**Background**

Machine builders load, pack and inspect with robot arms that share the floor with people. In tight cells a six-axis arm often has to move its tool to get its elbow out of the way. We need a seven-axis collaborative robot arm, with a camera at the tool, that machine builders can bolt into their own machines and sell under their own guarantee.

**Goals**

- Carry 5 kg at the tool flange, gripper included, with 800 mm from shoulder to wrist.
- Swing the elbow aside while the tool stays still.
- Repeat a position within ±0.05 mm.
- Move at up to 1 m/s, reached at 4 m/s², with the arm stretched out.
- Hold its pose when the power fails.
- Let the camera see the workpiece at the tool.

**Constraints**

- Volume: 400 arms a year. Works cost: under €10,000 each, without the control cabinet.
- Mass: under 40 kg, so that two people can lift it into a machine.
- Foot: inside a 240 mm circle, held by four M8 screws from above.
- Tool face: ISO 9409-1-50-4-M6, with 24 V, 1 A and a data line for the gripper.
- Supply: 48 V DC from the cabinet, 400 W on average, through one cable with an M23 hybrid plug.
- Surroundings: indoors, with dust and splashes, IP54. No cable may hang outside, where it could snag.
- Work beside people to ISO 10218-1 and ISO/TS 15066.
- The maker is a robot builder with lathes, mills, grinding, sheet-metal work, prototype printing and assembly benches. Its suppliers cover forging, extrusion, moulding, every usual kind of casting, stamping, rubber, gears, electronics and finishing.

---

## What full reach asks of each joint

The tool face lies 800 + 247 = 1,047 mm from the shoulder. There the payload alone asks 5 × 9.81 × 1.047 = 51 N m of the shoulder pitch joint, J2. The links add an estimated 95 N m, so J2 holds 146 N m. A ramp of 4 m/s² is 3.8 rad/s² at that radius. With an estimated 12.3 kg m² it adds 47 N m, which makes 193 N m.

The joints below are sized from the same case. The torques needed are estimates until the links are weighed.

| Joint | Holding / moving, N m | Reducer limit, mean / peak | Motor × ratio × 0.7, steady / peak | Brake at joint | Tilt on bearing / allowed |
|---|---|---|---|---|---|
| J1 | 0 / 48 | 151 / 261 | 157 / 336 | 240 | 194 / 313 |
| J2 | 146 / 193 | 151 / 261 | 157 / 336 | 240 | 107 / 313 |
| J3 | 68 / 91 | 75 / 117 | 76 / 168 | 108 | 132 / 156 |
| J4 | 68 / 92 | 75 / 117 | 76 / 168 | 108 | 92 / 156 |
| J5 | 18 / 25 | 24 / 54 | 25 / 63 | 35 | 50 / 64 |
| J6 | 18 / 25 | 24 / 54 | 25 / 63 | 35 | 26 / 64 |

J7 only rolls the tool and takes the same drive as J6.

## An elbow that swings while the tool stands still

Roll and pitch joints alternate. J1, J2 and J3 meet in one point at the shoulder, and J5, J6 and J7 in another at the wrist. The elbow can then circle the line between the two points without moving the tool.

| Choice | Taken | Set aside, and why |
|---|---|---|
| Pitch joint | One cheek, drive in the next link's drum | A fork needs a second cheek and bearing. J2's bearing already carries 107 of 313 N m alone, and a fork would shut off the rear of the drive |
| Reducer | Strain wave | A planetary gear with 3 arc minutes of play moves the tool 1,047 × 0.00087 = 0.9 mm |
| Drive sizes | Three: J1–J2, J3–J4, J5–J7 | The large size everywhere adds 2 × 1.35 + 3 × 2.02 = 8.8 kg in gears, motors and brakes alone, which takes the arm from 34 to 43 kg |
| Joints | Built here from bought gears, motors and brakes | Finished joints at an assumed €1,600 come to €11,200 for seven, above the whole cost aim |
| Links | Sand cast | The upper arm needs a 14.5 kg billet (146 × 136 × 271 mm), most of it swarf. Die casting fails on the hollow: the room behind J2's seat is 115 mm wide and its widest way out only 94 mm, so a one-piece steel core cannot leave |

## One hollow drive in three sizes

All seven drives have the same order. From the output back come the crossed roller bearing, reducer, frameless motor, brake, encoders and drive board. A cable tube of 15 mm bore, or 13 mm in the small size, runs through them all.

The tube is bonded to the output and brings the output's angle to the rear. One reader there sees both the motor's ring and the output's ring. At 19 bits, one step at J2 moves the tool 2π / 524,288 × 1,047 = 0.013 mm.

The rotor runs in two ball bearings. At peak torque the large wave generator pushes back with about 2 × 261 / 0.081 × 0.07 × tan 20° = 164 N. A wave washer holds the rotor forward with 230 N, so the encoder's 0.4 mm gap stays. One shaft seal keeps gear grease from the motor and a second keeps it out of the hollow shaft.

The brake sits on the motor shaft, where 1.5 N m becomes 240 N m at J2. Gear friction aside, it slips below the reducer's peak of 261 N m. With friction, at an efficiency of 0.7, it slips only at about 240 / 0.7 = 343 N m. What an emergency stop puts on the gear must therefore be worked out and set against the gear's momentary limit.

Motors turn at 3,000 rpm. That gives J2 112°/s, of which 90 are used. J5 to J7 use all of their 180°/s.

## Getting a screwdriver to the roll joints

Each carrier stands on a brim of the output flange below it and is held by eight screws from underneath. At J1 the driver passes through 10 mm holes in the base. At J3 and J5 the arm below is in the way, so the screws lean outward by 25°. J3's ring clamps with an estimated 31 kN. At a friction of 0.15 and a mean radius of 47 mm it holds about 220 N m, against a peak of 117.

## What each process asks of the shape

| Pieces | Material | Process | Shape |
|---|---|---|---|
| Base, three carriers, three arms | Aluminium A356 | Sand cast, machined, painted | Open ends for the core, stock on seats |
| Covers, belly shells, collars, pod face and dome | PC-ABS | Injection moulded | Even walls of 2 to 2.5 mm |
| Bumper trims | TPU | Moulded | Closed bands that stretch on |
| Motor housings, bearing shields, end caps | 6061-T6 | Turned, drilled, anodised | Pilots at every joint |
| Cable tubes | 6061-T6 | Turned from drawn tube | Flared ends for the wires |
| Rotor shafts | 42CrMo4 | Turned, ground | Seats stepped from the ends |
| Output flanges, tool hub, tool flange | 7075-T6 | Turned, drilled, anodised | Strong under screw heads |
| Head frame | 6061-T6 | Milled, anodised | Cut from two sides |
| Camera barrel, flange ring | 6061-T6 | Turned | Round throughout |
| Cable anchors | PA6-GF30 | Injection moulded | Flat underside |
| Base plate | 5052-H32 | Laser cut | Flat |
| Turning-joint seals, pod washer | Foam | Die cut | Plain rings |
| Drive and tool boards | FR4 | Etched, soldered | One small drive board serves five joints |

## Wires that twist instead of hanging outside

The wires run from joint to joint through the cable tubes. They are loose, fine-stranded and PTFE-covered, and tied at both ends of each twisting length, except at J7, where the tool socket holds one end. Lifting draws 9 A for J1 and J2 and 8 A for the rest. One AWG16 pair carries only 9.6 A in the bundle, so there are two feeds. Gate drivers and brakes have separate stop supplies.

## Dust, splashes and knocks

Foam strips lie under the rims of the shells. Where links turn on each other at the pitch joints, a 2 mm foam ring fills a 1.4 mm gap. Soft trims stand 1 mm proud along the edges of the three arms.

The camera sits 90 mm beside the tool axis on the fixed side of J7. Its cable does not twist with the tool, and J7's bore stays free for the gripper's wires.

## Built from the table upward

1. Build and run in the seven drives on the bench.
2. Screw J1 into the base and two drives into each arm, with the head frame clamped under J7.
3. Add carrier and arm in turn, threading and plugging the wires as each goes on.
4. Fit the camera, tool flange, trims, shells and base plate.

The boards of J2, J4 and J6 lie open once the collar or dome over the arm's neck, and then its cover, are off. A drive's board, encoder rings, end cap and brake come off from the rear by screws alone.

## Verdict on the brief

| Target | Verdict |
|---|---|
| 5 kg, 800 mm | 800 mm met: two spans of 400. 5 kg not yet shown for a load centred on the tool face, and at most 100 mm beyond it: J2 holds 146 of 151 N m and moves with 193 of 261, but 95 of the 146 are an estimate. To be confirmed with weighed links |
| Elbow swings, tool still | Met: the axes meet at shoulder and wrist |
| ±0.05 mm | To be tested |
| 1 m/s at 4 m/s² | Met at full reach with no one near: 55°/s of J2's 90 |
| Holds without power | Met by calculation: brakes give at least 1.4 times the holding torque, even with the load 100 mm beyond the tool face |
| Camera view | Missed by calculation close to the tool: the barrel's 36 mm bore runs 27 mm past the lens, whose centre thus sees the tool axis only from 90 × 27 / 18 = 135 mm beyond the tool face. The load sits at most 100 mm beyond it. The barrel must be shortened or the camera leaned inward, and the view then tested |
| 40 kg | Met by estimate: 34 kg |
| Foot in 240 mm, four M8 | Met: 210 mm without the supply plug, with the screws in pockets in the flare |
| Tool face, 24 V and data | Met for bolt circle, threads, recess and pin hole, and for 24 V, 1 A and a data pair. The 3 mm height of the centring boss is to be checked against the standard |
| 48 V, 400 W, M23 | Plug and voltage met; the average draw is to be tested |
| IP54 | To be tested |
| No outside cable | Met: all wires run inside, from the plug on the base to the socket in the tool flange |
| ISO 10218-1, ISO/TS 15066 | Missed by calculation at 1 m/s near people: the specification counts half the arm's moving mass plus the load, at most 34 / 2 + 5 = 22 kg. Against a 40 kg trunk that acts as 22 × 40 / 62 = 14.2 kg, and at a chest's 25 N/mm it gives √(14.2 × 25,000) = 596 N where 280 N is allowed. Before release a safety-rated limit must hold every part of the arm, the elbow too, to 280 / 596 = 0.47 m/s, unless a safety scanner shows that no one can step into reach before the arm has slowed. The force of a blow at that speed and the rest are to be tested |
| €10,000 | Not costed: quotes for 400 arms a year must settle it before release. Own drives in three sizes, the shared board and sand castings serve it |

These weak spots stay open:

- J2 has 3 % in reserve when holding. A gripper whose load sits 100 mm beyond the flange uses all of it. If the links weigh more than estimated, they must be lightened or J2 needs a larger gear.
- The gears reach their full life only at a mean of 96 N m or less at J2, 47 at J3 and J4, and 16 at J5 and J6, so constant work at full reach shortens it. Buyers have yet to be asked for their work cycles, which decide whether larger gears are needed.
- The controller alone limits the joint ranges and the force where links close on each other. There are no hard stops. One fault could then crush a hand, so the arm must not ship until these limits run in two safety-rated channels that no longer share one encoder reader per drive, and the force at every closing gap has been measured. The model still has one shared encoder reader per drive, and it lacks the two safety-rated channels, the safety-rated speed limit and the safety scanner.
- J1's board and the turret's screws are reached only from under the foot, with the arm off its table. The boards of J3, J5 and J7 are changed with their drives on the bench. Whether this suits the machine builders is still to be asked.
- The camera barrel stands 28 mm beyond the tool face, so over that height a gripper must stay within 58 mm of the axis all round if J7 is to turn it past the barrel. A shorter barrel would ease this too.

design.py (build123d, millimetres) builds the pieces and their assembly, and ends with product, the parts list, where each made piece names the folder of its shop programs. Its other words: bodies: what moves as one, the first standing still; joins: how the copies of a body hold; joints: a tree, each at 0 in the pose drawn; couples: gears, screws, belts and cables; order: each copy with the way it comes from, and how far; show: about six seconds of the product at work; stands: false if it is held, hung or bolted down; mounted: what a wall, door or bench holds; yearly: how many are made in a year; spec: the ratings, loads, sizes and flows of such a product; drives: what moves each axis; tools: tool points with their payload; unit: two parts of one bought reducer or screw; harnesses: wires and cables with their ends, holds and runs, cut to length. Part 1 of 3:

FILE: design.py
"""Seven-axis collaborative arm with a camera head: 5 kg payload, 800 mm from shoulder to wrist."""
import math
from functools import cache, partial

from build123d import *


class Sizes:
    """A named list of sizes."""

    def __init__(self, **sizes):
        self.__dict__.update(sizes)


# ---------------------------------------------------------------- axes
SHOULDER_HEIGHT = 315
SPAN = 400
FLANGE_Z = 244                                    # wrist centre to the rim of the tool flange
POSE = (-16, -24, 39, 94.7, -72, 67.5, 0)         # from the upright stance
RANGES = (180, 105, 180, 115, 180, 110, 180)      # each way from the upright stance

# ---------------------------------------------------------------- screws
PITCH = {2: 0.4, 2.5: 0.45, 3: 0.5, 4: 0.7, 5: 0.8, 6: 1, 20: 1.5}
CLEARANCE = {2: 2.4, 2.5: 2.9, 3: 3.4, 4: 4.5, 5: 5.5, 6: 6.6}
CAP_HEAD = {2: (3.8, 1.5), 2.5: (4.5, 2), 3: (5.5, 2.5), 4: (7, 3), 5: (8.5, 4), 6: (10, 5)}      # ISO 4762: head, key
SUNK_KEY = {3: 2, 4: 2.5}                                                                          # ISO 10642: the head is 2.24 d
SUNK_BELOW = 0.2

# ---------------------------------------------------------------- joint modules
# A module's axis is Z, its output looks to +Z, and z = 0 is the face that seats on the link.
FIT = 0.02                # radial play of a pilot
GLUE = 0.04               # radial bond line
LEAD_IN = 0.5
BEARING_W, REAR_WALL, SHIELD_T, SPIGOT_H, PILOT_H = 7, 9.5, 3, 1.5, 8
WASHER_W, WASHER_FREE, WASHER_GAP = 3.2, 1.8, 0.9      # the wave washer, which holds the rotor forward against the wave generator's thrust
BRAKE_H, BRAKE_ANGLES, CASE_ANGLES = 12, (20, 140, 330), (90, 270)
CAP_WALL, CAP_T, CAP_SPIGOT, CAP_ANGLES = 2, 4, 3, (65, 180, 295)      # the end cap; its floor is as thick as its bearing is wide
CAP_FIT, CAP_NOTCH_R, CAP_NOTCH_W = 0.05, 28, 12
LAND_X, LAND_H, PAD_T = -19, 5.2, 3                # the cap's raised land and the gap pad, which cool the bridge
SPACER_H, SPACER_R, SPACER_ANGLES, SPACER_THREAD = 8, 27, (0, 125, 235), 4.5      # the board's underside parts and pins stand clear of the output encoder's ring
BOARD_T, BOARD_BORE_R, NOTCH_W = 1.6, 7.5, 7       # the bus plugs pass the bore
MOTOR_LEAD_ANGLE, SIGNAL_LEAD_ANGLE = 100, 260
BRAKE_LEAD_ANGLE, READER_LEAD_ANGLE = SIGNAL_LEAD_ANGLE - 5, SIGNAL_LEAD_ANGLE + 4
RING_R, RING_T, AIR_GAP, RING_SCREW_L, RING_SCREW_ANGLES = 18, 4, 0.4, 5, (-45, 45)
READ_HEAD_R, READ_HEAD_D, READ_HEAD_ANGLES = 17.2, 8, (35, 215)
READER_T, READER_SCREW_R, READER_SCREW_ANGLES, READER_LEAD_R = 1.6, 21, (15, 235), 26.5
DOWEL_L, DOWEL_SLOT_L, DOWEL_PROUD = 10, 4, 3
TIE_H, CLIP_T = 5, 1.2
SEAL_W, JOURNAL_L, JOURNAL_LEAD, SEAL_GAP = 4, 5.5, 1.5, 0.7      # the rotor shaft's nose, on which the front seal runs
RING_ANGLES = tuple(22.5 + 45 * k for k in range(8))
HUB_RECESS = 2
ANCHOR_T, ANCHOR_W, ANCHOR_H, ANCHOR_R, ANCHOR_DRAFT = 3, 4, 8, 2.6, 3
ANCHOR_BOW, ANCHOR_LEG, ANCHOR_POST, ANCHOR_HEAD = (7.5, 10.5), 5.5, 3, (7, 1.5)

# The two drive boards. Sockets: J1 and J2 signals, J3 motor, J4 brake, J5 encoders, J6 thermistor, J7 and J8 power in and out, J9 and J10 camera line.
BUS_SOCKETS = {"J1": (19.2, 0), "J2": (12.6, 0), "J7": (4.5, 16), "J8": (5, -16), "J9": (23.5, -8.2), "J10": (18, -8.2)}
LARGE_BOARD = Sizes(name="Large drive board", r=38, notch_r=35, pad=(15, 36), sockets={**BUS_SOCKETS, "J3": (-20.6, 0), "J4": (18, 27.5), "J5": (7, 29), "J6": (7, -29)})
BOARD = Sizes(name="Drive board", r=31, notch_r=28, pad=(9, 26), sockets={**BUS_SOCKETS, "J3": (-15.7, 0), "J4": (-24, 9.6), "J5": (-24, 0), "J6": (-25, -9.2)})


def module(**sizes):
    """A module's sizes, with the levels that follow from them."""
    m = Sizes(**sizes)
    m.spline_z = m.flange_t + SHIELD_T
    m.ring_z = m.spline_z + m.spline_t
    m.out_z = m.nose_z + 3
    m.cup_z = m.out_z - m.out_t
    m.cam_z, m.journal_z = m.flange_t + 5.5, m.ring_z + 3
    m.shaft_front, m.seal_z = m.journal_z + JOURNAL_L, m.journal_z + SEAL_GAP + SEAL_W
    m.bearing_z = m.flange_t - 2 - BEARING_W
    m.stator_front = m.bearing_z - 1
    m.stator_back = m.stator_front - m.stator_h
    m.floor_z = m.stator_back - 1.5
    m.back_z = m.floor_z - REAR_WALL
    m.brake_z = m.back_z - BRAKE_H
    m.shaft_back = m.brake_z - 0.5 - RING_T
    m.cap_floor = m.shaft_back - AIR_GAP
    m.cap_back = m.cap_floor - CAP_T
    m.tube_back, m.tube_front = m.cap_back - AIR_GAP - RING_T, m.out_z - 3
    m.board_z = m.cap_back - SPACER_H
    m.end_r, m.rotor_seat_r, m.front_seal_r = m.shaft_r - 0.5, m.shaft_r + 1.5, m.journal_r + 3
    m.case_r = m.pilot_r - 0.5
    m.hub_t = m.grip + m.out_screw
    m.brake_screw_r, m.cap_screw_r = m.brake_r - 5, m.case_r - 4.5
    return m


# rated and peak are the reducer's limits for the mean torque of a cycle and for starts and stops; the motor reaches both at a gear efficiency of 0.7.
# The controller holds every link to 1 m/s and 4 m/s2, and warns if a program's cubic mean torque passes that for the gear's full life.
# With 5 kg on the flange, in N m:          J1    J2    J3    J4    J5    J6
#   holding, worst pose                      0   146    68    68    18    18
#   moving, worst pose                      48   193    91    92    25    25
#   brake, at the joint                    240   240   108   108    35    35
#   mean for the gear's full life           96    96    47    47    16    16
#   tilt on the output bearing, moving     194   107   132    92    50    26
# The screws of J1, J3 and J5 clamp the carriers with 56, 31 and 17 kN: shut up to a tilt of 1700, 700 and 340 N m, and fast up to 530, 215 and 100 N m.
# tube: the cable tube, with its bore, the seat and outside of its bearing, and the rotor shaft's bore round it.
# washer: the wave washer's thickness, and its force in N as fitted.
# dowel_r: of the output's dowel, close to the flexspline's bore, through which the anvil backs it.
# brim: of a roll joint's output flange; z is the face on which the carrier stands, seat the radius and level of its screws' heads.
WIDE_TUBE = Sizes(r=9, bore=7.5, seat=8.5, bearing="6703", bearing_r=11.5, way=9.5)
SLIM_TUBE = Sizes(r=7.8, bore=6.5, seat=7.5, bearing="6702", bearing_r=10.5, way=8.1)
LARGE = module(name="Large", size=32, ratio=160, rated=151, peak=261, tilt=313, speed=90, amps=8, gauge=16, motor_nm=(1.4, 3), brake_nm=1.5, board=LARGE_BOARD,
               flange_r=57, flange_t=7, bolt_r=52, screw=5, screw_l=40, pilot_r=47, spline_t=12, head_z=30, nose_z=44, nose_r=47, flex_r=41,
               out_r=40, out_t=12, out_bolt_r=32, out_screw=6, out_screw_l=16, grip=8, hub_r=50, dowel_r=18,
               brim=Sizes(z=2, r=68.5, steps=(), skirt_r=48.5, screw=5, screw_l=20, seat=(62.5, -6), lean=0, dowel_r=62),
               stator_r=42.5, stator_h=26, rotor_r=22, lead_r=34, shaft_r=12.5, groove_r=11.45, flat_r=11.4, journal_r=11,
               bearing="6805", bearing_r=18.5, washer=(0.7, 230), seal_r=16, tube=WIDE_TUBE, brake_r=38,
               grams=Sizes(spline=400, outer=450, inner=425, cup=105, cam=350, stator=650, rotor=135, brake=300, disc=45))
MEDIUM = module(name="Medium", size=25, ratio=120, rated=75, peak=117, tilt=156, speed=120, amps=5, gauge=20, motor_nm=(0.9, 2), brake_nm=0.9, board=BOARD,
                flange_r=46, flange_t=6, bolt_r=42, screw=4, screw_l=35, pilot_r=37.5, spline_t=10, head_z=25, nose_z=37, nose_r=38, flex_r=32,
                out_r=31, out_t=11, out_bolt_r=24, out_screw=5, out_screw_l=16, grip=8, hub_r=35, dowel_r=18,
                brim=Sizes(z=5, r=58.8, steps=((42, -9.5),), skirt_r=47.5, screw=4, screw_l=30, seat=(53, -11), lean=25, dowel_r=39),
                stator_r=35, stator_h=20, rotor_r=21, lead_r=29, shaft_r=12.5, groove_r=11.45, flat_r=11.4, journal_r=11,
                bearing="6805", bearing_r=18.5, washer=(0.7, 230), seal_r=16, tube=WIDE_TUBE, brake_r=30,
                grams=Sizes(spline=230, outer=265, inner=220, cup=60, cam=165, stator=300, rotor=80, brake=165, disc=30))
SMALL = module(name="Small", size=17, ratio=100, rated=24, peak=54, tilt=64, speed=180, amps=2.7, gauge=22, motor_nm=(0.36, 0.9), brake_nm=0.35, board=BOARD,
               flange_r=39.5, flange_t=5, bolt_r=35.5, screw=3, screw_l=30, pilot_r=32, spline_t=7, head_z=20, nose_z=31, nose_r=32, flex_r=22.5,
               out_r=26, out_t=9, out_bolt_r=20, out_screw=4, out_screw_l=12, grip=6, hub_r=32, dowel_r=14,
               brim=Sizes(z=5, r=54.3, steps=(), skirt_r=40.5, screw=3, screw_l=20, seat=(45.5, -5), lean=25, dowel_r=37),
               stator_r=25, stator_h=18, rotor_r=15, lead_r=20.5, shaft_r=10, groove_r=9, flat_r=9.1, journal_r=9,
               bearing="6804", bearing_r=16, washer=(0.45, 100), seal_r=13, tube=SLIM_TUBE, brake_r=25,
               grams=Sizes(spline=155, outer=180, inner=130, cup=30, cam=55, stator=135, rotor=28, brake=110, disc=18))

# ---------------------------------------------------------------- base
BASE_TOP = 164            # the J1 seam
FOOT_R, FOOT_RIM, COLUMN_R, COLUMN_TOP_R = 105, 12, 80.5, 78.5
FLARE = ((102, 21), (95, 29.5), (87, 38), (82, 46.5), (COLUMN_R, 55))
FOOT_BOLT_R, FOOT_BOLT_D, FOOT_SPOT_D, FOOT_SPOT_Z = 91, 9, 14, 17      # for four M8 cap screws
FOOT_POCKET_R, FOOT_POCKET_W, FOOT_POCKET_Z = 82, 16, 19
FOOT_ANGLES = (0, 90, 180, 270)
FOOT_DOWEL_R, FOOT_DOWEL_D = 96, 6
J1_SEAT, BASE_SEAT_T = BASE_TOP - 33, 16
BASE_BORE_R, BASE_MOUTH_R = 73, 71
PLATE_R, PLATE_T, PLATE_RECESS, PLATE_SCREW_R = 83, 2, 6, 78
PLATE_ANGLES = (45, 135, 225, 315)
INLET_Z, INLET_FACE, INLET_SPOT_D, INLET_ANGLE = 62, 78.5, 30, 120   # M20 x 1.5 for an M23 receptacle, between two hold-down bolts
LUG_R, LUG_Z, LUG_T, LUG_W, LUG_TIP_R = 62, 22, 10, 24, 55           # four lugs behind the base plate
EARTH_ANGLE, PLUG_ANGLE, BASE_TIE_ANGLES = 74, 209, (164, 254)       # their places, between the ways of the turret's screws
ACCESS_D = 10                                                        # through the J1 seat, for the turret's screws

# ---------------------------------------------------------------- links
WALL = 2.5                # moulded covers
CAST_WALL = 5
CREASE_BLEND = 1.2        # each way from the crease inside an arm's cover, which rounds it to R 3 or more
SEAM = 0.3                # between a cover and a trim
CAST_SEAM = 1             # between a cover and a sand-cast edge
TURN_GAP = 1.4            # between links that turn on each other
SEAT_H = 15               # ring that takes a module's screws
DECK_T, WINDOW_SILL = 6, 56
SKIRT_L = 20              # from a carrier's foot ring into its deck
STOCK = 2.5               # on machined faces of castings
DRAFT = 0.9               # of flat cast faces, from the parting at x = 0
COLLAR_ANGLES, BELLY_ANGLES, CROWN = (8, 90, 172), (6, 90, 174), 270
FOAM, FOAM_GAP = 3, 2                      # strip under the covers: free and fitted
TAPE, TAPE_GAP = 1, 0.7                    # between half shells: free and fitted
DRUM_SEAL_T, DRUM_SEAL_W = 2, 4            # in the turn gap
GASKET_W, GASKET_T = 3.5, 3.5              # squeezed by 1.5, more than a cast ledge strays
NECK_SEAL_W = 5
LEDGE = WALL + FOAM_GAP                    # how far under the skin a strip is seated
BOSS_DEPTH = WALL + 0.15                   # of a flat boss, whose rim then meets the round shell
LIP_L, LIP_T = 7, 2                        # lip that reaches under the next link's collar
TRIM_GRIP = 0.4                            # a trim is so much tighter than its casting

# Each link is drawn with its pitch axis along Y, its cover toward -Y and its neck toward +Z.
# rows: z, half width, height of the crown, fullness (1 the creased oval, 0 round); crease: its place as a share of width and height.
# An edge runs round the link in an L: (depth of its level leg, z of its slanted leg at y = 0, corner radius, slant in degrees).
# pitch and roll are the modules at the link's two ends
UPPER_ARM = Sizes(name="Upper arm", length=213, crease=(0.83, 0.86), drum=63, pitch=LARGE, pitch_seat=6, roll=MEDIUM, roll_seat=198, nose_r=49,
                  rows=((0, 75.5, 96, 1), (50, 72.5, 97, 1), (100, 69, 93, 0.92), (140, 69, 84, 0.62), (163, 68.5, 76, 0.36), (180, 65.5, 68, 0.12),
                        (193, 61.5, 61.5, 0), (213, 61.5, 61.5, 0)),
                  face=(45, 100, 10, 13), lip=(51, 114, 14, 13), ridge=(58, 128, 18, 13), edge=(65, 144, 22, 13),
                  side=5, window=(43, 128), tie_z=70, cover_screw=(4, 50, 16), belly_z=178)
FOREARM = Sizes(name="Forearm", length=230, crease=(0.84, 0.89), drum=52, pitch=MEDIUM, pitch_seat=0, roll=SMALL, roll_seat=211, nose_r=43,
                rows=((0, 62, 93, 1), (60, 63, 94, 1), (110, 64.5, 93, 0.95), (142, 66, 88, 0.77), (168, 66.5, 80, 0.54), (190, 64.5, 72, 0.32),
                      (206, 60.5, 64, 0.12), (219, 57, 57, 0), (230, 57, 57, 0)),
                face=(48, 116, 10, 12), lip=(54, 130, 14, 12), ridge=(61, 145, 18, 12), edge=(68, 161, 22, 12),
                side=2, window=(34.5, 148), tie_z=76, cover_screw=(3, 39, 2), belly_z=192)
WRIST = Sizes(name="Wrist", length=194, crease=(0.84, 0.89), drum=52, pitch=SMALL, pitch_seat=0, roll=SMALL, roll_seat=186, nose_r=41,
              rows=((0, 62, 90, 1), (45, 62.5, 91, 1), (80, 64, 89, 0.9), (108, 66, 84, 0.65), (130, 65.5, 78, 0.42), (152, 61.5, 69, 0.2),
                    (170, 54.5, 58, 0.05), (185, 48.5, 48.5, 0), (194, 48.5, 48.5, 0)),
              face=(48, 79, 10, 15), lip=(54, 93, 14, 15), ridge=(61, 106, 18, 15), edge=(67, 122, 22, 15),
              side=0.5, window=(34.5, 118), tie_z=62, cover_screw=(3, 39, 2), belly_z=151)
TURRET = Sizes(name="Turret", length=SHOULDER_HEIGHT - BASE_TOP, crease=(0.87, 0.82), inset=(2.5, 7), arm=UPPER_ARM, roll=LARGE, hub_z=SHOULDER_HEIGHT - J1_SEAT - LARGE.out_z,
               rows=((0, 76, 90, 1), (40, 76.5, 91, 0.95), (70, 80, 90.5, 0.65), (96, 86.5, 88, 0.2), (106, 86.5, 86.5, 0.05), (114, 83.5, 83.5, 0),
                     (121, 79.5, 79.5, 0), (126, 78.5, 78.5, 0), (151, 78.5, 78.5, 0)),
               face=(10, 79, 6, 12), shoulder=(30, 97, 16, 3), edge=(48, 103, 26, 1.5), window=(43, 70), collar_z=131, screw_x=62)
ELBOW = Sizes(name="Elbow carrier", length=SPAN - UPPER_ARM.length, crease=(0.87, 0.77), inset=(6, 11), arm=FOREARM, roll=MEDIUM, hub_z=SPAN - UPPER_ARM.roll_seat - MEDIUM.out_z,
              rows=((0, 61, 80, 1), (40, 60.5, 80, 1), (80, 61, 77, 0.85), (112, 65, 71, 0.4), (130, 67, 68, 0.15), (143, 66, 66, 0),
                    (153, 62.5, 62.5, 0), (160, 61.5, 61.5, 0), (187, 61.5, 61.5, 0)),
              face=(5, 103, 8, 5), shoulder=(29, 127, 16, 2), edge=(40, 138, 24, 1.5), window=(32, 84), collar_z=167, screw_x=49)
WRIST_CARRIER = Sizes(name="Wrist carrier", length=SPAN - FOREARM.length, crease=(0.88, 0.77), inset=(6, 11), arm=WRIST, roll=SMALL, hub_z=SPAN - FOREARM.roll_seat - SMALL.out_z,
                      rows=((0, 62, 80, 1), (40, 61, 80, 1), (76, 60, 78, 0.9), (105, 61, 72, 0.6), (126, 62, 66, 0.3), (139, 60.5, 61, 0.1),
                            (148, 57, 57, 0), (170, 57, 57, 0)),
                      face=(5, 102, 8, 8), shoulder=(27, 120, 16, 2), edge=(38, 129, 24, 1.5), window=(32, 80), collar_z=153, screw_x=51.5)
ZERO_MARK = (-8, 55)      # y and z of the pin hole on the wrist carrier's side
COLLAR_MARK = (175, 177)  # angle and z of the pin hole in the elbow's collar
LIP_SEAM = (-33, 0.6)     # y and radius of the seam across the wrist's lip
ARMS = (UPPER_ARM, FOREARM, WRIST)
CARRIERS = (TURRET, ELBOW, WRIST_CARRIER)
LIPPED = (UPPER_ARM, FOREARM)
for link in ARMS:
    link.deck, link.tie_xs = link.edge[0] + 4, [side * link.cover_screw[1] for side in ((1,) if link is WRIST else (1, -1))]
    link.belly_screws, link.crown_screws = [(a, link.belly_z) for a in BELLY_ANGLES], []
for link in CARRIERS:
    link.output = link.arm.pitch_seat + link.arm.pitch.out_z
    link.deck = link.output + 8
    link.foot_r = link.rows[-1][1] - WALL - 0.2
    link.cover_screw = (3, link.screw_x, 3)
    link.belly_screws = [(a, link.collar_z) for a in COLLAR_ANGLES]
    link.crown_screws = [(CROWN, link.collar_z)]
    link.ring_z, link.foot_z = link.edge[1] + 3, link.hub_z - link.roll.brim.z
    link.hub_top = link.hub_z - link.roll.hub_t
    link.rim, link.mouth_r = -link.arm.pitch_seat - TURN_GAP, link.arm.pitch.flange_r + 1
    link.tie_xs, link.tie_z = [0], link.window[1] - 12
TOOL_BOARD = Sizes(width=46, length=34, y=-46, z=142, screws=(-12, 12))      # on the wrist's nose
WRIST_NECK_SCREW = (0, TOOL_BOARD.y, 173)                                    # under the dome

# ---------------------------------------------------------------- head
POD_OFFSET, POD_END = 90, 95                                         # the camera, and the centre of the round end
HEAD_R, POD_R, POD_CHAMFER, HEAD_WALL, HEAD_EDGE = 49.5, 36, 3, 4, 0.3
BAND_BACK, BAND_FRONT, HEAD_FRONT, POD_FRONT = 194, 221, 242, 240
J7_SEAT, HEAD_FLOOR, HEAD_SPIGOT_R = 190, 201, 45.3
DOME_R, DOME_TIP_R, DOME_HEIGHT, DOME_WALL = 33.5, 25, 23, 2
DOME_GATE_W, DOME_GATE_H = 3, 1.4                                    # the flat on which its gate is cut off, toward the wrist
POD_SEAM = 27
CABLE_SLOTS = (((41.8, 280), (41.8, 287), 5), ((94, 270), (64.5, 270), 8))      # radius and angle of both ends, width
BARREL_R, BARREL_BACK, BARREL_FRONT, BARREL_BORE_R = 31.5, 245, 275, 18
STEM_R, STEM_SCREW_R, CAMERA_R, WINDOW_Z = 21.5, 18, 14.5, 250
CAMERA_SCREW_Z, POD_WASHER_R = 214, 29
STEM_ANGLES, DOME_SCREWS = (0, 180, 270), ((-10, -10), (10, -10))
FLANGE_R, FLANGE_SCREW_R, FLANGE_T = 42.5, 36.5, 10
TOOL_HUB_R, TOOL_PILOT_H, FLANGE_SEAL_W = 41, 5, 6
TOOL_PIN_ANGLE = 270                                                 # of the tool's pin hole, and of the hub's dowel in line with it
TOOL_BOSS_R, TOOL_BOSS_H, TOOL_BOLT_R, TOOL_RECESS_R, TOOL_RECESS_H = 31.5, 3, 25, 15.75, 6      # ISO 9409-1-50-4-M6
TOOL_SOCKET = Sizes(r=36.5, length=18, width=6.5)
WIRE_WAY = Sizes(ends=(-3, 33), width=10, depth=5)


# ================================================================ shape helpers
def cos(degrees):
    return math.cos(math.radians(degrees))


def sin(degrees):
    return math.sin(math.radians(degrees))


def tan(degrees):
    return math.tan(math.radians(degrees))


def polar(r, degrees, z=0):
    return (r * cos(degrees), r * sin(degrees), z)


def outline(points, plane=Plane.XZ):
    """A sketch through the points; a third number rounds that corner."""
    with BuildSketch(plane) as sketch:
        with BuildLine():
            Polyline(*[p[:2] for p in points], close=True)
        make_face()
        for p in points:
            if len(p) > 2:
                fillet(sketch.vertices().sort_by_distance((p[0], p[1], 0))[0], p[2])
    return sketch.sketch


def turned(points, axis=Axis.Z):
    """The body of revolution of a (radius, length) outline about Z or Y."""
    with BuildPart() as body:
        revolve(outline(points, Plane.XZ if axis == Axis.Z else Plane.XY), axis)
    return body.part


def row_at(link, z, wall=0):
    """Half width, crown and fullness at z, on curves that never overshoot the rows, a wall's thickness under the skin."""
    rows = link.rows
    z = min(max(z, 0), rows[-1][0])
    rates = [[(v - u) / (b[0] - a[0]) for u, v in zip(a[1:], b[1:])] for a, b in zip(rows, rows[1:])]
    slopes = [(0, 0, 0), *([2 * p * q / (p + q) if p * q > 0 else 0 for p, q in zip(a, b)] for a, b in zip(rates, rates[1:])), (0, 0, 0)]
    k = max(i for i in range(len(rows) - 1) if rows[i][0] <= z)
    step = rows[k + 1][0] - rows[k][0]
    t = (z - rows[k][0]) / step
    values = []
    for a, b, p, q, less in zip(rows[k][1:], rows[k + 1][1:], slopes[k], slopes[k + 1], (wall, wall, 0)):
        square, cube = 3 * (b - a) - step * (2 * p + q), 2 * (a - b) + step * (p + q)
        values.append(a + step * p * t + square * t ** 2 + cube * t ** 3 - less * math.hypot(1, p + (2 * square * t + 3 * cube * t ** 2) / step))
    return values


def flank(link, z, wall):
    """The four control points (x, y) of the flank, from the widest line to the crease."""
    width, crown, full = row_at(link, z, wall)
    angle = 56
    handle = 4 / 3 * tan(angle / 4)
    circle = ((1, 0), (1, handle), (cos(angle) + handle * sin(angle), sin(angle) - handle * cos(angle)), (cos(angle), sin(angle)))
    oval = ((1, 0), (0.99, link.crease[1] - 0.22), (0.98, link.crease[1] - 0.15), link.crease)
    return [(width * (c[0] + full * (o[0] - c[0])), -crown * (c[1] + full * (o[1] - c[1]))) for c, o in zip(circle, oval)]


def half_width(link, y, z, wall):
    """x of the skin at y and z."""
    if y >= 0:
        return math.sqrt(max(row_at(link, z, wall)[0] ** 2 - y * y, 0))
    points, low, high = flank(link, z, wall), 0, 1
    for _ in range(40):
        t = (low + high) / 2
        x, level = (sum(w * p[i] for w, p in zip(((1 - t) ** 3, 3 * t * (1 - t) ** 2, 3 * t * t * (1 - t), t ** 3), points)) for i in (0, 1))
        low, high = (t, high) if level > y else (low, t)
    return x


def shortened(points, by):
    """The control points of a cubic curve that ends about so much earlier."""
    share, kept = 1 - by / (3 * (points[3] - points[2]).length), []
    while points:
        kept.append(points[0])
        points = [a + (b - a) * share for a, b in zip(points, points[1:])]
    return kept


def sewn(faces):
    return Solid(Shell(faces)).fix()


@cache
def hood(link, wall=0, past=2, blend=0):
    """The cover's side of the skin: a loft from the pitch axis to the neck, and half a turn of its first section. blend rounds the crease."""
    def section(z):
        right = [Vector(x, y, z) for x, y in flank(link, z, wall)]
        other = lambda p: Vector(-p.X, p.Y, z)
        crown = lambda p: Edge.make_three_point_arc(p, (0, -row_at(link, z, wall)[1], z), other(p))
        curves = [right]
        if blend:
            side, arc = shortened(right, blend), crown(right[-1])
            curves = [side, [side[-1], right[-1], arc @ (blend / arc.length)]]
        return [*(Edge.make_bezier(*c) for c in curves), crown(curves[-1][-1]), *(Edge.make_bezier(*map(other, c[::-1])) for c in curves[::-1]),
                Edge.make_line(other(right[0]), right[0])]

    count = round(link.length / 6)
    long = Solid.make_loft([Wire(section((link.length + past) * k / count)) for k in range(count + 1)])
    *side, crown = section(0)[:3 if blend else 2]
    half = Face(Wire([*side, crown.trim(0, 0.5), Edge.make_line(crown @ 0.5, (0, 0, 0)), Edge.make_line((0, 0, 0), side[0] @ 0)]))
    end = Solid.revolve(half, 180, Axis.Y)
    return sewn([f for f in (*long.faces(), *end.faces()) if not (f.geom_type == GeomType.PLANE and abs(f.center().Z) < 0.01)])


@cache
def barrel_skin(link, wall=0, past=2):
    """The round side of the skin, opposite the cover."""
    start, end = link.edge[1] - past, link.length + past
    count = round((end - start) / 3)
    sections = []
    for z in (start + (end - start) * k / count for k in range(count + 1)):
        right, middle, left = (polar(row_at(link, z, wall)[0], a, z) for a in (-5, 90, 185))
        sections.append(Wire([Edge.make_three_point_arc(right, middle, left), Edge.make_line(left, right)]))
    return Solid.make_loft(sections)


def corner_points(edge, count=6):
    """(y, z) along the rounded corner of an L edge."""
    depth, z, radius, slant = edge
    centre_y = radius - depth
    centre_z = z + centre_y * tan(slant) - radius / cos(slant)
    return [(centre_y - radius * cos(a), centre_z + radius * sin(a)) for a in ((90 - slant) * k / count for k in range(count + 1))]


def shifted(edge, by):
    """An L edge moved toward the cover."""
    return (edge[0] + by, edge[1] + by / cos(edge[3]), edge[2] + by, edge[3])


def cover_side(edge, reach=300):
    """All that lies on the cover's side of an L edge."""
    corner = corner_points(edge, 2)
    with BuildPart() as room:
        with BuildSketch(Plane.YZ):
            with BuildLine():
                ThreePointArc(*corner)
                Polyline(corner[2], (reach, edge[1] + reach * tan(edge[3])), (reach, 2 * reach), (-reach, 2 * reach), (-reach, -reach), (-edge[0], -reach), corner[0])
            make_face()
        extrude(amount=reach, both=True)
    return room.part


def edge_curves(link, edge, inset, belly_inset=None):
    """An L edge as six curves that lie so far under the skin: round end, side, corner, belly, corner, side."""
    depth, z0, _, slant = edge
    belly_inset = inset if belly_inset is None else belly_inset
    bend = corner_points(edge)
    spot = lambda y, z, under: Vector(half_width(link, y, z, under), y, z)
    eased = lambda t: inset + (belly_inset - inset) * t * t * (3 - 2 * t)
    under = lambda z: eased(min(max(1 - (bend[-1][1] - z) / 45, 0), 1))
    side = [spot(-depth, z, under(z)) for z in (bend[0][1] * k / 10 for k in range(11))]
    corner = [spot(y, z, under(z)) for y, z in bend]
    first = math.degrees(math.asin(bend[-1][0] / max(row_at(link, bend[-1][1], belly_inset)[0], 1 - bend[-1][0])))
    belly = [corner[-1]]
    for k in range(1, 17):
        y = 0
        for _ in range(12):
            y = row_at(link, z0 + y * tan(slant), belly_inset)[0] * sin(first + (90 - first) * k / 16)
        belly.append(spot(y, z0 + y * tan(slant), belly_inset))
    belly[-1] = Vector(0, belly[-1].Y, belly[-1].Z)
    other = lambda points: [Vector(-p.X, p.Y, p.Z) for p in points[::-1]]
    return [Edge.make_three_point_arc(other(side)[-1], (0, -depth, -side[0].X), side[0]), Edge.make_spline(side), Edge.make_spline(corner),
            Edge.make_spline(belly + other(belly)[1:]), Edge.make_spline(other(corner)), Edge.make_spline(other(side))]


def facets(rings):
    return [Face.make_surface_from_curves(a, b) for one, two in zip(rings, rings[1:]) for a, b in zip(one, two)]


def saddle(link, *edges):
    """The L-shaped body lofted through (edge, inset) rings."""
    rings = [edge_curves(link, *e) for e in edges]
    faces = facets(rings)
    for end, side, corner, belly, _, far_side in (rings[0], rings[-1]):
        faces += [Face(Wire([far_side, end, side, Edge.make_line(side @ 1, far_side @ 0)])),
                  Face.make_surface_from_curves(corner, corner.mirror(Plane.YZ)),
                  Face(Wire([belly, Edge.make_line(belly @ 1, belly @ 0)]))]
    return sewn(faces)


def band(link, *edges):
    """The closed band whose section has its corners on the (edge, inset) rings."""
    rings = [edge_curves(link, *e) for e in edges]
    return sewn(facets(rings + rings[:1]))


def head_tangent(big, small):
    """The ends of the line that touches a circle about the tool axis and one about the pod."""
    lean = math.degrees(math.asin((big - small) / POD_END))
    return (big * cos(lean), -big * sin(lean)), (small * cos(lean), -POD_END - small * sin(lean))


def head_outline(z, less=0, pod_less=None):
    """The outline round tool axis and pod."""
    big, small = HEAD_R - less, POD_R - (less if pod_less is None else pod_less)
    a, b = head_tangent(big, small)
    with BuildSketch(Plane.XY.offset(z)) as sketch:
        with BuildLine():
            ThreePointArc(a, (0, big), (-a[0], a[1]))
            Line((-a[0], a[1]), (-b[0], b[1]))
            ThreePointArc((-b[0], b[1]), (0, -POD_END - small), b)
            Line(b, a)
        make_face()
    return sketch.sketch


def block(x0, x1, y0, y1, z0, z1):
    return Solid.make_box(x1 - x0, y1 - y0, z1 - z0, Plane((x0, y0, z0)))


def rod(at, along, r, length, end_r=None):
    """A cylinder, or a cone if it has two radii."""
    plane = Plane(at, z_dir=along)
    return Solid.make_cylinder(r, length, plane) if end_r is None else Solid.make_cone(r, end_r, length, plane)


def ring(inner, outer, z0, z1, edge=0):
    """The outline of a plain ring, with its outer edges broken."""
    if not edge:
        return [(inner, z0), (outer, z0), (outer, z1), (inner, z1)]
    return [(inner, z0), (outer - edge, z0), (outer, z0 + edge), (outer, z1 - edge), (outer - edge, z1), (inner, z1)]


def hole(at, along, d, depth, kind="plain", through=False, bore=None, sink=0):
    """A plain, tapped or reamed hole; bore is a counterbore (diameter, depth) and sink the mouth of a 90 degree cone."""
    return Sizes(at=Vector(at), along=Vector(along).normalized(), d=d, depth=depth, kind=kind, through=through, bore=bore, sink=sink)


def drilled(holes):
    """The room that the holes take."""
    bodies = []
    for h in holes:
        r, above = h.d / 2, -1
        points = [(0, above), (r, above)]
        if h.bore:
            points = [(0, above), (h.bore[0] / 2, above), (h.bore[0] / 2, h.bore[1]), (r, h.bore[1])]
        if h.sink:
            points = [(0, above), (h.sink / 2 - above, above), (r, h.sink / 2 - r)]
        points.append((r, h.depth + 0.5 * h.through))
        if not h.through:
            core = r - PITCH[h.d] / 2 if h.kind == "tapped" else r - 0.04 * (h.kind == "reamed")
            floor = h.depth + run_out(h)
            points += [(core, h.depth), (core, floor)] if core < r else []
            points.append((0, floor + core * tan(31 if h.sink else 20)))
        else:
            points.append((0, points[-1][1]))
        body = Solid.revolve(Face(Wire.make_polygon([(x, 0, z) for x, z in points])), 360, Axis.Z)
        bodies.append(Plane(h.at, z_dir=h.along).location * body)
    return bodies


def run_out(h):
    """How far the drill goes past a blind thread or reamed length."""
    return {"tapped": 2.5 * PITCH.get(h.d, 0), "reamed": 1, "plain": 0}[h.kind]


def dowel_slot(at, along, radial, depth):
    """A slot 3 H7 wide that runs away from a pilot, so that its dowel only clocks the piece."""
    at, half = Vector(at), Vector(radial) * (DOWEL_SLOT_L - 3) / 2
    return Sizes(plane=Plane(at, x_dir=radial, z_dir=along), ends=(at - half, at + half), depth=depth)


def slotted(slot):
    with BuildPart() as room:
        with BuildSketch(slot.plane):
            SlotOverall(DOWEL_SLOT_L, 3)
        extrude(amount=slot.depth)
    return room.part


UP, DOWN = (0, 0, 1), (0, 0, -1)
FLIP = Rot(180, 0, 0)


# ================================================================ base
def base_holes():
    m, top = LARGE, FOOT_POCKET_Z + FOOT_POCKET_W / 2
    return Sizes(
        seat=seat_holes(m, Location((0, 0, J1_SEAT), (0, 0, 90))),
        feet=[hole(polar(FOOT_BOLT_R, a, top), DOWN, FOOT_BOLT_D, top, through=True, bore=(FOOT_SPOT_D, top - FOOT_SPOT_Z)) for a in FOOT_ANGLES],
        under=[*(hole(polar(PLATE_SCREW_R, a, PLATE_RECESS), UP, 3, 8, "tapped") for a in PLATE_ANGLES),
               *(hole(polar(FOOT_DOWEL_R, a, 0), UP, FOOT_DOWEL_D, 9, "reamed") for a in (30, 210))],
        lugs=[hole(polar(LUG_R, a, LUG_Z), UP, 4 if a == EARTH_ANGLE else 3, LUG_T, "tapped", through=True) for a in (EARTH_ANGLE, *BASE_TIE_ANGLES)],
        access=[hole(polar(m.brim.seat[0], a + POSE[0], J1_SEAT), DOWN, ACCESS_D, BASE_SEAT_T, through=True) for a in RING_ANGLES],
        inlet=[hole(polar(INLET_FACE, INLET_ANGLE, INLET_Z), polar(-1, INLET_ANGLE), 20, 8, "tapped", through=True)])


def base_lip():
    """The lip on which the turret's neck seal runs."""
    r, top = COLUMN_TOP_R - LEDGE, BASE_TOP + LIP_L
    return [(r, BASE_TOP - TURN_GAP / 2), (r, top - LEAD_IN), (r - LEAD_IN, top)]


def base_inside():
    """The inside of the column, from its top rim down to the underside."""
    top, under = BASE_TOP + LIP_L, J1_SEAT - BASE_SEAT_T
    return [(BASE_MOUTH_R, top), (BASE_MOUTH_R, J1_SEAT), (LARGE.pilot_r + 1, J1_SEAT), (LARGE.pilot_r, J1_SEAT - 1), (LARGE.pilot_r, under),
            (BASE_BORE_R, under, 5), (BASE_BORE_R, LUG_Z), (BASE_BORE_R + 1, LUG_Z), (BASE_BORE_R + 1, PLATE_RECESS), (PLATE_R + 0.5, PLATE_RECESS), (PLATE_R + 0.5, 0)]


def base_body(inside, top=BASE_TOP - TURN_GAP / 2, bottom=0):
    with BuildPart() as body:
        with BuildSketch(Plane.XZ) as sketch:
            with BuildLine():
                rim = (FOOT_R, FOOT_RIM)
                Spline(rim, *FLARE, tangents=((-0.025, 1), (-0.02, 1)))
                Polyline(FLARE[-1], (COLUMN_TOP_R, top), *[p[:2] for p in inside], (FOOT_R, bottom), rim)
            make_face()
            for p in inside:
                if len(p) > 2:
                    fillet(sketch.vertices().sort_by_distance((p[0], p[1], 0))[0], p[2])
        revolve(axis=Axis.Z)
    return body.part


def foot_pockets():
    """The four cast pockets over the hold-down bolts."""
    with BuildPart() as pockets:
        half, top = FOOT_POCKET_W / 2, FLARE[-1][1] + 2
        trough = [(-half, FOOT_POCKET_Z, half - 0.5), (half, FOOT_POCKET_Z, half - 0.5), (half + 1, top), (-half - 1, top)]
        for a in FOOT_ANGLES:
            back = Plane(polar(FOOT_POCKET_R + 0.5, a), x_dir=polar(1, a + 90), z_dir=polar(cos(1.5), a, sin(1.5)))
            extrude(outline(trough, back), amount=FOOT_R - FOOT_POCKET_R, dir=polar(1, a))
    return pockets.part


def base_lugs(stock=0):
    """For the earth screw, a plug pair and its two tie mounts; their undersides are faced and left bare."""
    root, top = BASE_BORE_R + 3, LUG_Z + LUG_T
    side = [(LUG_TIP_R, LUG_Z - stock), (root, LUG_Z - stock), (root, top + 6), (root - 6, top, 5), (LUG_TIP_R, top, 3)]
    with BuildPart() as lugs:
        for a in (EARTH_ANGLE, PLUG_ANGLE, *BASE_TIE_ANGLES):
            extrude(outline(side, Plane.XZ.rotated((0, 0, a))), amount=LUG_W / 2, both=True)
    return lugs.part


def make_base():
    holes = base_holes()
    with BuildPart() as base:
        add(base_body(base_lip() + base_inside()), rotation=(0, 0, 15))
        add(base_lugs())
        add(foot_pockets(), mode=Mode.SUBTRACT)
        add(rod(holes.inlet[0].at, polar(1, INLET_ANGLE), INLET_SPOT_D / 2, 10), mode=Mode.SUBTRACT)
        add(drilled(holes.seat + holes.feet + holes.under + holes.lugs + holes.access + holes.inlet), mode=Mode.SUBTRACT)
    return base.part


def make_base_plate():
    with BuildPart() as plate:
        with BuildSketch():
            Circle(PLATE_R)
            with PolarLocations(PLATE_SCREW_R, 4, 45):
                Circle(CLEARANCE[3] / 2, mode=Mode.SUBTRACT)
        extrude(amount=PLATE_T)
    return plate.part


# ================================================================ link castings
def moved_holes(holes, place):
    plane = Plane(place)
    return [Sizes(**{**vars(h), "at": plane.from_local_coords(h.at), "along": plane.from_local_coords(h.along) - plane.origin}) for h in holes]


def seat_holes(m, place):
    """The threads and the dowel hole that take a module, and dimples under its own two screws."""
    reach = m.screw_l - m.head_z + 1.5
    return moved_holes([*(hole(polar(m.bolt_r, a), DOWN, m.screw, reach, "tapped") for a in RING_ANGLES), hole(polar(m.bolt_r, 0), DOWN, 3, 7, "reamed"),
                        *(hole(polar(m.bolt_r, a), DOWN, CLEARANCE[m.screw], 1.5) for a in CASE_ANGLES)], place)


def pitch_place(arm):
    """The pitch module in its arm: output toward the carrier, bus sockets toward the neck."""
    return Plane((0, arm.pitch_seat, 0), x_dir=(0, 0, 1), z_dir=(0, 1, 0)).location


def roll_place(z):
    """A roll module in its arm: bus sockets toward the cover."""
    return Location((0, 0, z), (0, 0, -90))


def deck_edge(link):
    """The L edge at which a casting is closed under its covers, as cast."""
    return (link.deck + STOCK, link.edge[1] + 6, link.edge[2] + 4, link.edge[3])


def under_deck(link):
    return (link.deck - DECK_T, link.edge[1] + 0.5, link.edge[2], link.edge[3])


def skin_point(link, angle, z, wall=0):
    """A point of the round side and the way out of the skin there."""
    slope = row_at(link, z + 0.5)[0] - row_at(link, z - 0.5)[0]
    out = Vector(cos(angle), sin(angle), -slope).normalized()
    return Vector(polar(row_at(link, z)[0], angle, z)) - out * wall, out


def deck_holes(link):
    """The threads for the cover and for the tie mounts."""
    d, x, z = link.cover_screw
    tie = [hole((x, -link.deck, link.tie_z), (0, 1, 0), 3, DECK_T, "tapped", through=True) for x in link.tie_xs]
    return [hole((side * x, -link.deck, z), (0, 1, 0), d, 7.5, "tapped", through=link in ARMS) for side in (-1, 1)] + tie


def belly_screw_holes(link):
    return [hole(at, -out, 3, 7, "tapped") for at, out in (skin_point(link, a, z, BOSS_DEPTH) for a, z in link.belly_screws + link.crown_screws)]


def about_y(points):
    """A body of revolution about the pitch axis."""
    return Rot(0, 80, 0) * turned(points, Axis.Y)


def about_z(points):
    """A body of revolution about the link's own axis."""
    return Rot(0, 0, -80) * turned(points)


def seat_cut(r, face, depth, outer):
    """The outline of what is machined from a seat: its face, its bore and the lead-in."""
    return [(0, face + 5), (outer, face + 5), (outer, face), (r + LEAD_IN, face), (r, face - LEAD_IN), (r, face - depth), (0, face - depth)]


def roof(link, edge, way):
    """The cover's side of an L edge, twice: leaning by the draft one way and the other."""
    lean = Vector(0, -1, (1 - sin(edge[3])) / cos(edge[3])) * (way * tan(DRAFT))
    profile = Pos(Vector(300, 0, 0) - lean * (link.rows[0][1] / 2)) * cover_side(edge).faces().sort_by(Axis.X)[0]
    return [Solid.extrude(Pos(slope * -100) * profile, slope * 200) for slope in (lean + Vector(1, 0, 0), lean - Vector(1, 0, 0))]


def tray(link, face_shift=0):
    """A casting's L-shaped part, lofted through the rings that show, a ledge, and the rings under trim and covers."""
    face, deck = shifted(link.face, face_shift), shifted(deck_edge(link), 2.5)
    if link in ARMS:
        under_trim = [(shifted(edge, by), inset - TRIM_GRIP) for (edge, inset), by in zip(trim_rings(link)[1], (0, 0, -2))]
        rings = [(face, 5, 10), (link.lip, 2), *under_trim, (shifted(link.edge, -0.5), LEDGE)]
    else:
        rings = [(face, *link.inset), (link.shoulder, 0), (shifted(link.edge, SEAM - CAST_SEAM), 0), (shifted(link.edge, -0.4), LEDGE)]
    right, left = roof(link, deck_edge(link), -1)
    return saddle(link, *rings, (shifted(link.edge, GASKET_W + 1.1), LEDGE), (deck, LEDGE + (1.3 if link in ARMS else 0.4))) - right - left


def window(half, start, end, radii, sill, top):
    """The opening in a deck through which the wires are laid."""
    corners = [(0, start - 1, 100), (half, start, radii[0]), (half, end, radii[1]), (0, end + 1, 100), (-half, end, radii[1]), (-half, start, radii[0])]
    with BuildPart() as opening:
        extrude(outline(corners, Plane.XZ.offset(sill)), amount=top - sill, dir=(0, -1, 0))
    return opening.part


def lip_seams(arm):
    y, r = LIP_SEAM
    levels = [(edge[1] + y * tan(edge[3]), inset) for edge, inset in ((arm.face, 10), (arm.lip, 2))]
    ends = [[Vector(side * (half_width(arm, y, z, inset) + 0.1), y, z) for z, inset in levels] for side in (-1, 1)]
    return [rod(a - (b - a) * 0.1, b - a, r, (b - a).length * 1.08) for a, b in ends]


def arm_outside(arm, cheek, boss_stock=0):
    """The solid form of an arm as cast: the L-shaped tray, the drum of the pitch joint, and the nose of the roll joint with the belly's bosses."""
    depth, top = arm.face[0], arm.pitch_seat + STOCK
    with BuildPart() as body:
        add(cheek)
        if arm is WRIST:
            add(lip_seams(arm), mode=Mode.SUBTRACT)
        add(about_y([(0, top), (arm.drum, top), (arm.drum, 3.5 - depth, 8), (arm.drum + 3, -depth - 1), (0, -depth - 1)]))
        add(about_z([(0, arm.ridge[1] + 8), (arm.nose_r, arm.ridge[1] + 8), (arm.nose_r, arm.roll_seat + STOCK), (0, arm.roll_seat + STOCK)]))
        for angle, z in arm.belly_screws:
            at, out = skin_point(arm, angle, z, BOSS_DEPTH)
            way = Vector(polar(1, 90 * round(angle / 90)))
            boss = rod(at + way * 5, -way, 3.8, at.dot(way) - arm.nose_r + 8, 6.5)
            add(boss.split(Plane(at + out * boss_stock, z_dir=out), Keep.BOTTOM))
        for h in arm_holes(arm).posts:
            add(rod(h.at - h.along * STOCK, h.along, h.d + 0.5, 10, h.d + 2))
    return body.part


def arm_inside(arm, reach=5):
    """The cored room of an arm; it runs out at drum, nose and window."""
    half, end = arm.window
    bore, seat = arm.drum - CAST_WALL - 0.5, arm.pitch.pilot_r - STOCK
    nose, nose_seat = arm.nose_r - CAST_WALL, arm.roll.pilot_r - STOCK
    under_seat, behind_seat = arm.pitch_seat - SEAT_H, arm.roll_seat - SEAT_H
    with BuildPart() as room:
        add(saddle(arm, (shifted(arm.face, CAST_WALL), 9.5 + arm.side, 13.5 + arm.side), (shifted(arm.lip, 2), 8 + arm.side), (under_deck(arm), 8.5 + arm.side)))
        add(about_y([(0, arm.pitch_seat + reach), (seat, arm.pitch_seat + reach), (seat, under_seat), (bore, under_seat - 6, 4), (bore, -arm.face[0] - 8),
                     (0, -arm.face[0] - 8)]))
        add(about_z([(0, arm.roll_seat + reach), (nose_seat, arm.roll_seat + reach), (nose_seat, behind_seat), (nose, behind_seat - 6, 4), (nose, arm.ridge[1]),
                     (0, arm.ridge[1])]))
        add(window(half, -half, end, (half - 5, half - 20), WINDOW_SILL, arm.deck + reach))
    return room.part


def arm_holes(arm):
    posts = [*(hole((0, TOOL_BOARD.y, TOOL_BOARD.z + z), (0, 1, 0), 2.5, 7.2, "tapped") for z in TOOL_BOARD.screws), hole(WRIST_NECK_SCREW, (0, 1, 0), 3, 7.2, "tapped")]
    return Sizes(pitch=seat_holes(arm.pitch, pitch_place(arm)), roll=seat_holes(arm.roll, roll_place(arm.roll_seat)),
                 deck=deck_holes(arm), posts=posts if arm is WRIST else [], belly=belly_screw_holes(arm))


def arm_casting(arm):
    holes = arm_holes(arm)
    with BuildPart() as casting:
        add(arm_outside(arm, tray(arm)))
        add(arm_inside(arm), mode=Mode.SUBTRACT)
        split(bisect_by=Plane.XZ.offset(arm.deck), keep=Keep.BOTTOM)
        add(about_y(seat_cut(arm.pitch.pilot_r, arm.pitch_seat, SEAT_H + 3, arm.drum + 1)), mode=Mode.SUBTRACT)
        add(about_z(seat_cut(arm.roll.pilot_r, arm.roll_seat, SEAT_H + 3, arm.nose_r + 1)), mode=Mode.SUBTRACT)
        for h in holes.posts:
            add(rod(h.at, -h.along, 4.5, 3), mode=Mode.SUBTRACT)
        add(drilled(holes.pitch + holes.roll + holes.deck + holes.posts + holes.belly), mode=Mode.SUBTRACT)
    return casting.part


def skirt(carrier, r):
    """What fills the outside or the inside of the foot ring's wall where it runs on into the deck and frames the window."""
    return about_z(ring(0, r, carrier.ring_z - SKIRT_L, carrier.ring_z)) & block(-100, 100, -100, -carrier.shoulder[0], 0, carrier.foot_z)


def carrier_outside(carrier, cheek):
    """The solid form of a carrier as cast: the L-shaped cheek and cap, the rim toward the drum and the foot ring with its skirt."""
    arm, depth = carrier.arm, carrier.face[0]
    rim, start = carrier.rim + STOCK, carrier.ring_z
    with BuildPart() as body:
        add(cheek)
        add(about_y([(0, rim), (arm.drum, rim), (arm.drum, 1.5 - depth), (arm.drum + 2, -depth - 1), (0, -depth - 1)]))
        add(about_z([(0, start), (carrier.foot_r - 2, start), (carrier.foot_r - 2, start + 5), (carrier.foot_r + STOCK, start + 9),
                     (carrier.foot_r + STOCK, carrier.foot_z + STOCK), (0, carrier.foot_z + STOCK)]))
        add(skirt(carrier, carrier.foot_r - 2))
    return body.part


def carrier_inside(carrier, reach=15):
    """The cored room of a carrier; it runs out at rim, foot and window."""
    m, (half, start) = carrier.arm.pitch, carrier.window
    end, shoulder = carrier.ring_z, carrier.hub_top - 4
    mouth, throat = carrier.mouth_r - STOCK, carrier.roll.hub_r - STOCK
    with BuildPart() as room:
        add(saddle(carrier, (shifted(carrier.face, CAST_WALL), carrier.inset[0] + 4, carrier.inset[1] + 3), (carrier.shoulder, 6), (under_deck(carrier), 11, 9)))
        add(about_y([(0, HUB_RECESS - carrier.output + STOCK), (m.out_r + 3, HUB_RECESS - carrier.output + STOCK), (m.out_r + 9, -carrier.deck), (0, -carrier.deck)]),
            mode=Mode.SUBTRACT)
        add(about_y([(0, carrier.rim + reach), (mouth, carrier.rim + reach), (mouth, -carrier.face[0] - 8), (0, -carrier.face[0] - 8)]))
        add(about_z([(0, carrier.edge[1] - 6), (carrier.foot_r - 8, carrier.edge[1] - 6), (carrier.foot_r - 8, shoulder - 3), (throat, shoulder),
                     (throat, carrier.foot_z + reach), (0, carrier.foot_z + reach)]))
        add(skirt(carrier, carrier.foot_r - 8))
        add(window(half, start, end, (10, 10), carrier.face[0] + 12, carrier.deck + reach))
    return room.part


def flange_place(carrier):
    """The output flange in the frame of the carrier that stands on it, and the other way round."""
    return Pos(0, 0, carrier.hub_z) * FLIP

def carrier_holes(carrier):
    m, brim = carrier.arm.pitch, carrier.roll.brim
    spot = (CAP_HEAD[m.out_screw][0] + 1, 8 - m.grip) if m.grip < 8 else None
    foot = [hole(h.at + h.along * (h.depth - 2), h.along, brim.screw, brim.screw_l - (h.depth - 6 if brim.lean else 1), "tapped", through=True)
            for h in brim_holes(carrier.roll)]
    return Sizes(
        deck=[*(hole((m.out_bolt_r * cos(a), -carrier.deck, m.out_bolt_r * sin(a)), (0, 1, 0), CLEARANCE[m.out_screw], 8, through=True, bore=spot) for a in RING_ANGLES),
              *deck_holes(carrier)],
        cable=[hole((0, -carrier.deck, 0), (0, 1, 0), 2 * m.tube.bore + 7, 8, through=True, sink=2 * m.tube.bore + 9)],
        foot=moved_holes(foot, flange_place(carrier)),
        deck_slot=dowel_slot((0, -carrier.deck, m.dowel_r), (0, 1, 0), UP, 8),
        foot_slot=dowel_slot((brim.dowel_r, 0, carrier.foot_z), DOWN, (1, 0, 0), DOWEL_PROUD + 1),
        collar=belly_screw_holes(carrier) if carrier.collar_z < carrier.foot_z else [],
        mark=[hole((half_width(carrier, *ZERO_MARK, 5), *ZERO_MARK), (-1, 0, 0), 3, 3, sink=3.4)] if carrier is WRIST_CARRIER else [])


def foot_spots(carrier):
    """Ball-shaped spot faces, each centred on the axis of a leaning hole in the foot, so that its drill starts square."""
    brim = carrier.roll.brim
    level = carrier.foot_z + brim.screw / 2
    return Sizes(r=brim.screw, centres=[h.at + h.along * ((level - h.at.Z) / h.along.Z) for h in carrier_holes(carrier).foot if brim.lean])


def carrier_casting(carrier):
    m, holes, spots = carrier.arm.pitch, carrier_holes(carrier), foot_spots(carrier)
    hub_r, pad = carrier.roll.hub_r, HUB_RECESS - carrier.output
    with BuildPart() as casting:
        add(carrier_outside(carrier, tray(carrier)))
        add(carrier_inside(carrier), mode=Mode.SUBTRACT)
        add(block(-100, 100, -100, -carrier.deck, -100, carrier.edge[1] - 5), mode=Mode.SUBTRACT)
        add(about_y(seat_cut(carrier.mouth_r, carrier.rim, carrier.rim + carrier.face[0] + CAST_WALL + 1, carrier.arm.drum + 1)), mode=Mode.SUBTRACT)
        add(about_y(seat_cut(m.out_r + FIT, pad, HUB_RECESS, m.out_r + 7)), mode=Mode.SUBTRACT)
        add(about_z(seat_cut(hub_r, carrier.foot_z, carrier.foot_z - carrier.hub_top + 6, carrier.foot_r + 3)), mode=Mode.SUBTRACT)
        add(about_z(ring(carrier.foot_r, carrier.foot_r + 15, carrier.edge[1] + 9, carrier.foot_z + 1)), mode=Mode.SUBTRACT)
        for centre, h in zip(spots.centres, holes.foot):
            with Locations(Plane(centre, z_dir=h.along)):
                Sphere(spots.r, mode=Mode.SUBTRACT)
        add(drilled(holes.deck + holes.cable + holes.foot + holes.collar + holes.mark), mode=Mode.SUBTRACT)
        add([slotted(holes.deck_slot), slotted(holes.foot_slot)], mode=Mode.SUBTRACT)
    return casting.part


# ================================================================ covers
def neck_end(link):
    return link.length - (SEAM if link is WRIST else 0.5)


def cover_zone(link, side, endless=False):
    """Where the cover (side -1) or the belly shell (side 1) of a link lies."""
    y0, y1 = (0, 200) if side > 0 else (-200, -TAPE_GAP)
    zone = cover_side(shifted(link.edge, SEAM)) & block(-200, 200, y0, y1, -200, 400)
    neck_r = link.rows[-1][1]
    end = lambda r, beyond=0: (r, neck_end(link) + beyond + (neck_r - WALL - r) * tan(6))
    inner = [end(0, LIP_L), end(neck_r - LEDGE, LIP_L), end(neck_r - LEDGE)] if link in LIPPED else [end(0)]
    return zone if endless else zone - Rot(0, 0, -90 * side) * turned([*inner, end(300), (300, 500), (0, 500)])


def shell_bodies(link, skin):
    """What fills the outside and the inside of a half shell, with the step down to its lip."""
    outer, inner = skin(link), hood(link, WALL, blend=CREASE_BLEND) if skin is hood and link in ARMS else skin(link, WALL)
    if link not in LIPPED:
        return outer, inner
    r, z, seam = link.rows[-1][1], neck_end(link), Rot(0, 0, 90 if skin is hood else -90)
    bore = r - LEDGE - LIP_T
    plug = seam * rod((0, 0, z - 1), UP, r - WALL - 1, 20)
    return outer + plug, (inner + plug) - seam * turned([(bore, z - 1.6), (r, z - 3.6), (r, z + 21), (bore, z + 21)])


def cover_seats(link):
    """Where the screw bosses of a cover stand on the casting."""
    _, x, z = link.cover_screw
    return [(-x, -link.deck, z), (x, -link.deck, z), *([WRIST_NECK_SCREW] if link is WRIST else [])]


def cover_bosses(link):
    """The screw bosses of a cover, and the recesses for all its screws."""
    d = link.cover_screw[0]
    r = CAP_HEAD[d][0] / 2 + 0.4
    bosses = [rod(at, (0, -1, 0), r + 1.4, 30, r + 2.2) & hood(link, WALL / 2) for at in cover_seats(link)]
    profile = [(0, 0), (CLEARANCE[d] / 2, 0), (CLEARANCE[d] / 2 + 0.05, -2), (r, -2), (r + 0.6, -32), (0, -32)]
    return bosses, [Pos(at) * turned(profile, Axis.Y) for at in cover_seats(link)] + drilled(sunk_holes(link, link.crown_screws))


def cover(link):
    """The long oval cover of an arm, or the cheek cover of a carrier."""
    (outer, inner), (bosses, recesses) = shell_bodies(link, hood), cover_bosses(link)
    with BuildPart() as shell:
        add(outer)
        add(cover_zone(link, -1), mode=Mode.INTERSECT)
        add(inner, mode=Mode.SUBTRACT)
        add(bosses)
        add(recesses, mode=Mode.SUBTRACT)
    return shell.part


def sunk_holes(link, screws):
    return [hole(at, -out, CLEARANCE[3], WALL + 0.5, through=True, sink=2.24 * 3 + 2 * SUNK_BELOW) for at, out in (skin_point(link, a, z) for a, z in screws)]


def belly_holes(link):
    at, out = skin_point(link, *COLLAR_MARK)
    return sunk_holes(link, link.belly_screws) + ([hole(at, -out, 2, WALL + 0.2, through=True)] if link is ELBOW else [])


def belly_shell(link):
    """The round half shell opposite the cover: the belly of an arm, the collar of a carrier."""
    outer, inner = shell_bodies(link, barrel_skin)
    with BuildPart() as shell:
        add(outer)
        add(cover_zone(link, 1), mode=Mode.INTERSECT)
        add(inner, mode=Mode.SUBTRACT)
        add(drilled(belly_holes(link)), mode=Mode.SUBTRACT)
    return shell.part


def trim_rings(arm):
    """The outer and the inner side of a bumper trim."""
    return ((arm.lip, 2), (arm.ridge, -1), (arm.edge, 0)), ((shifted(arm.lip, 0.3), 3.35), (arm.ridge, 3.05), (arm.edge, 2.65))


def trim(arm):
    outer, inner = trim_rings(arm)
    with BuildPart() as bumper:
        add(band(arm, *outer, *inner[::-1]))
    return bumper.part


# ================================================================ dust seals, drawn at their free thickness
def gasket(link):      # drawn part squeezed
    """The strip round a casting's ledge, under the rims of both half shells."""
    near, far, seat = shifted(link.edge, 0.4), shifted(link.edge, 0.4 + GASKET_W), LEDGE + 0.2
    with BuildPart() as strip:
        add(band(link, (near, seat), (near, seat - FOAM), (far, seat - FOAM), (far, seat)))
    return strip.part


def seam_tape(link):
    """The tape on one straight edge of a belly shell or collar."""
    start, end, lip = link.edge[1] + SEAM, neck_end(link) - 0.3, link.rows[-1][1] - LEDGE
    flanks = [[(row_at(link, z, under)[0], z) for z in (start + (stop - start) * k / 16 for k in range(17))]
              for under, stop in ((0.3, end), (WALL - 0.2, end - LIP_T * (link in LIPPED)))]
    turn = [(lip - 0.1, end), (lip - 0.1, end + LIP_L), (lip - LIP_T, end + LIP_L), (lip - LIP_T, end - 1)] if link in LIPPED else []
    with BuildPart() as tape:
        with BuildSketch(Plane.XZ):
            with BuildLine():
                for points in flanks:
                    Spline(*points)
                Line(flanks[0][0], flanks[1][0])
                Polyline(flanks[0][-1], *turn, flanks[1][-1])
            make_face()
        extrude(amount=TAPE / 2, both=True)
    return tape.part


def neck_seal(link):
    """The strip inside the neck of one half shell."""
    r, end = link.rows[-1][1] - WALL, link.length - 1.2
    with BuildPart() as strip:
        revolve(outline(ring(r - (TAPE if link is WRIST else FOAM), r, end - NECK_SEAL_W, end)), Axis.Z, 180)
    return strip.part


def make_flange_seal():
    """The strip round the tool hub."""
    top = SMALL.hub_t - TOOL_PILOT_H - 0.3
    with BuildPart() as strip:
        revolve(outline(ring(TOOL_HUB_R - FIT, TOOL_HUB_R - FIT + FOAM, top - FLANGE_SEAL_W, top)), Axis.Z)
    return strip.part


def drum_seal_sizes(arm):
    return arm.drum - 0.3 - DRUM_SEAL_W, arm.drum - 0.3, DRUM_SEAL_T


SHOULDER_SEAL, DRUM_SEAL, POD_WASHER = drum_seal_sizes(UPPER_ARM), drum_seal_sizes(FOREARM), (STEM_R + 0.5, POD_WASHER_R, TAPE)


def foam_ring(inner, outer, thickness):
    with BuildPart() as piece:
        with BuildSketch():
            Circle(outer)
            Circle(inner, mode=Mode.SUBTRACT)
        extrude(amount=thickness)
    return piece.part
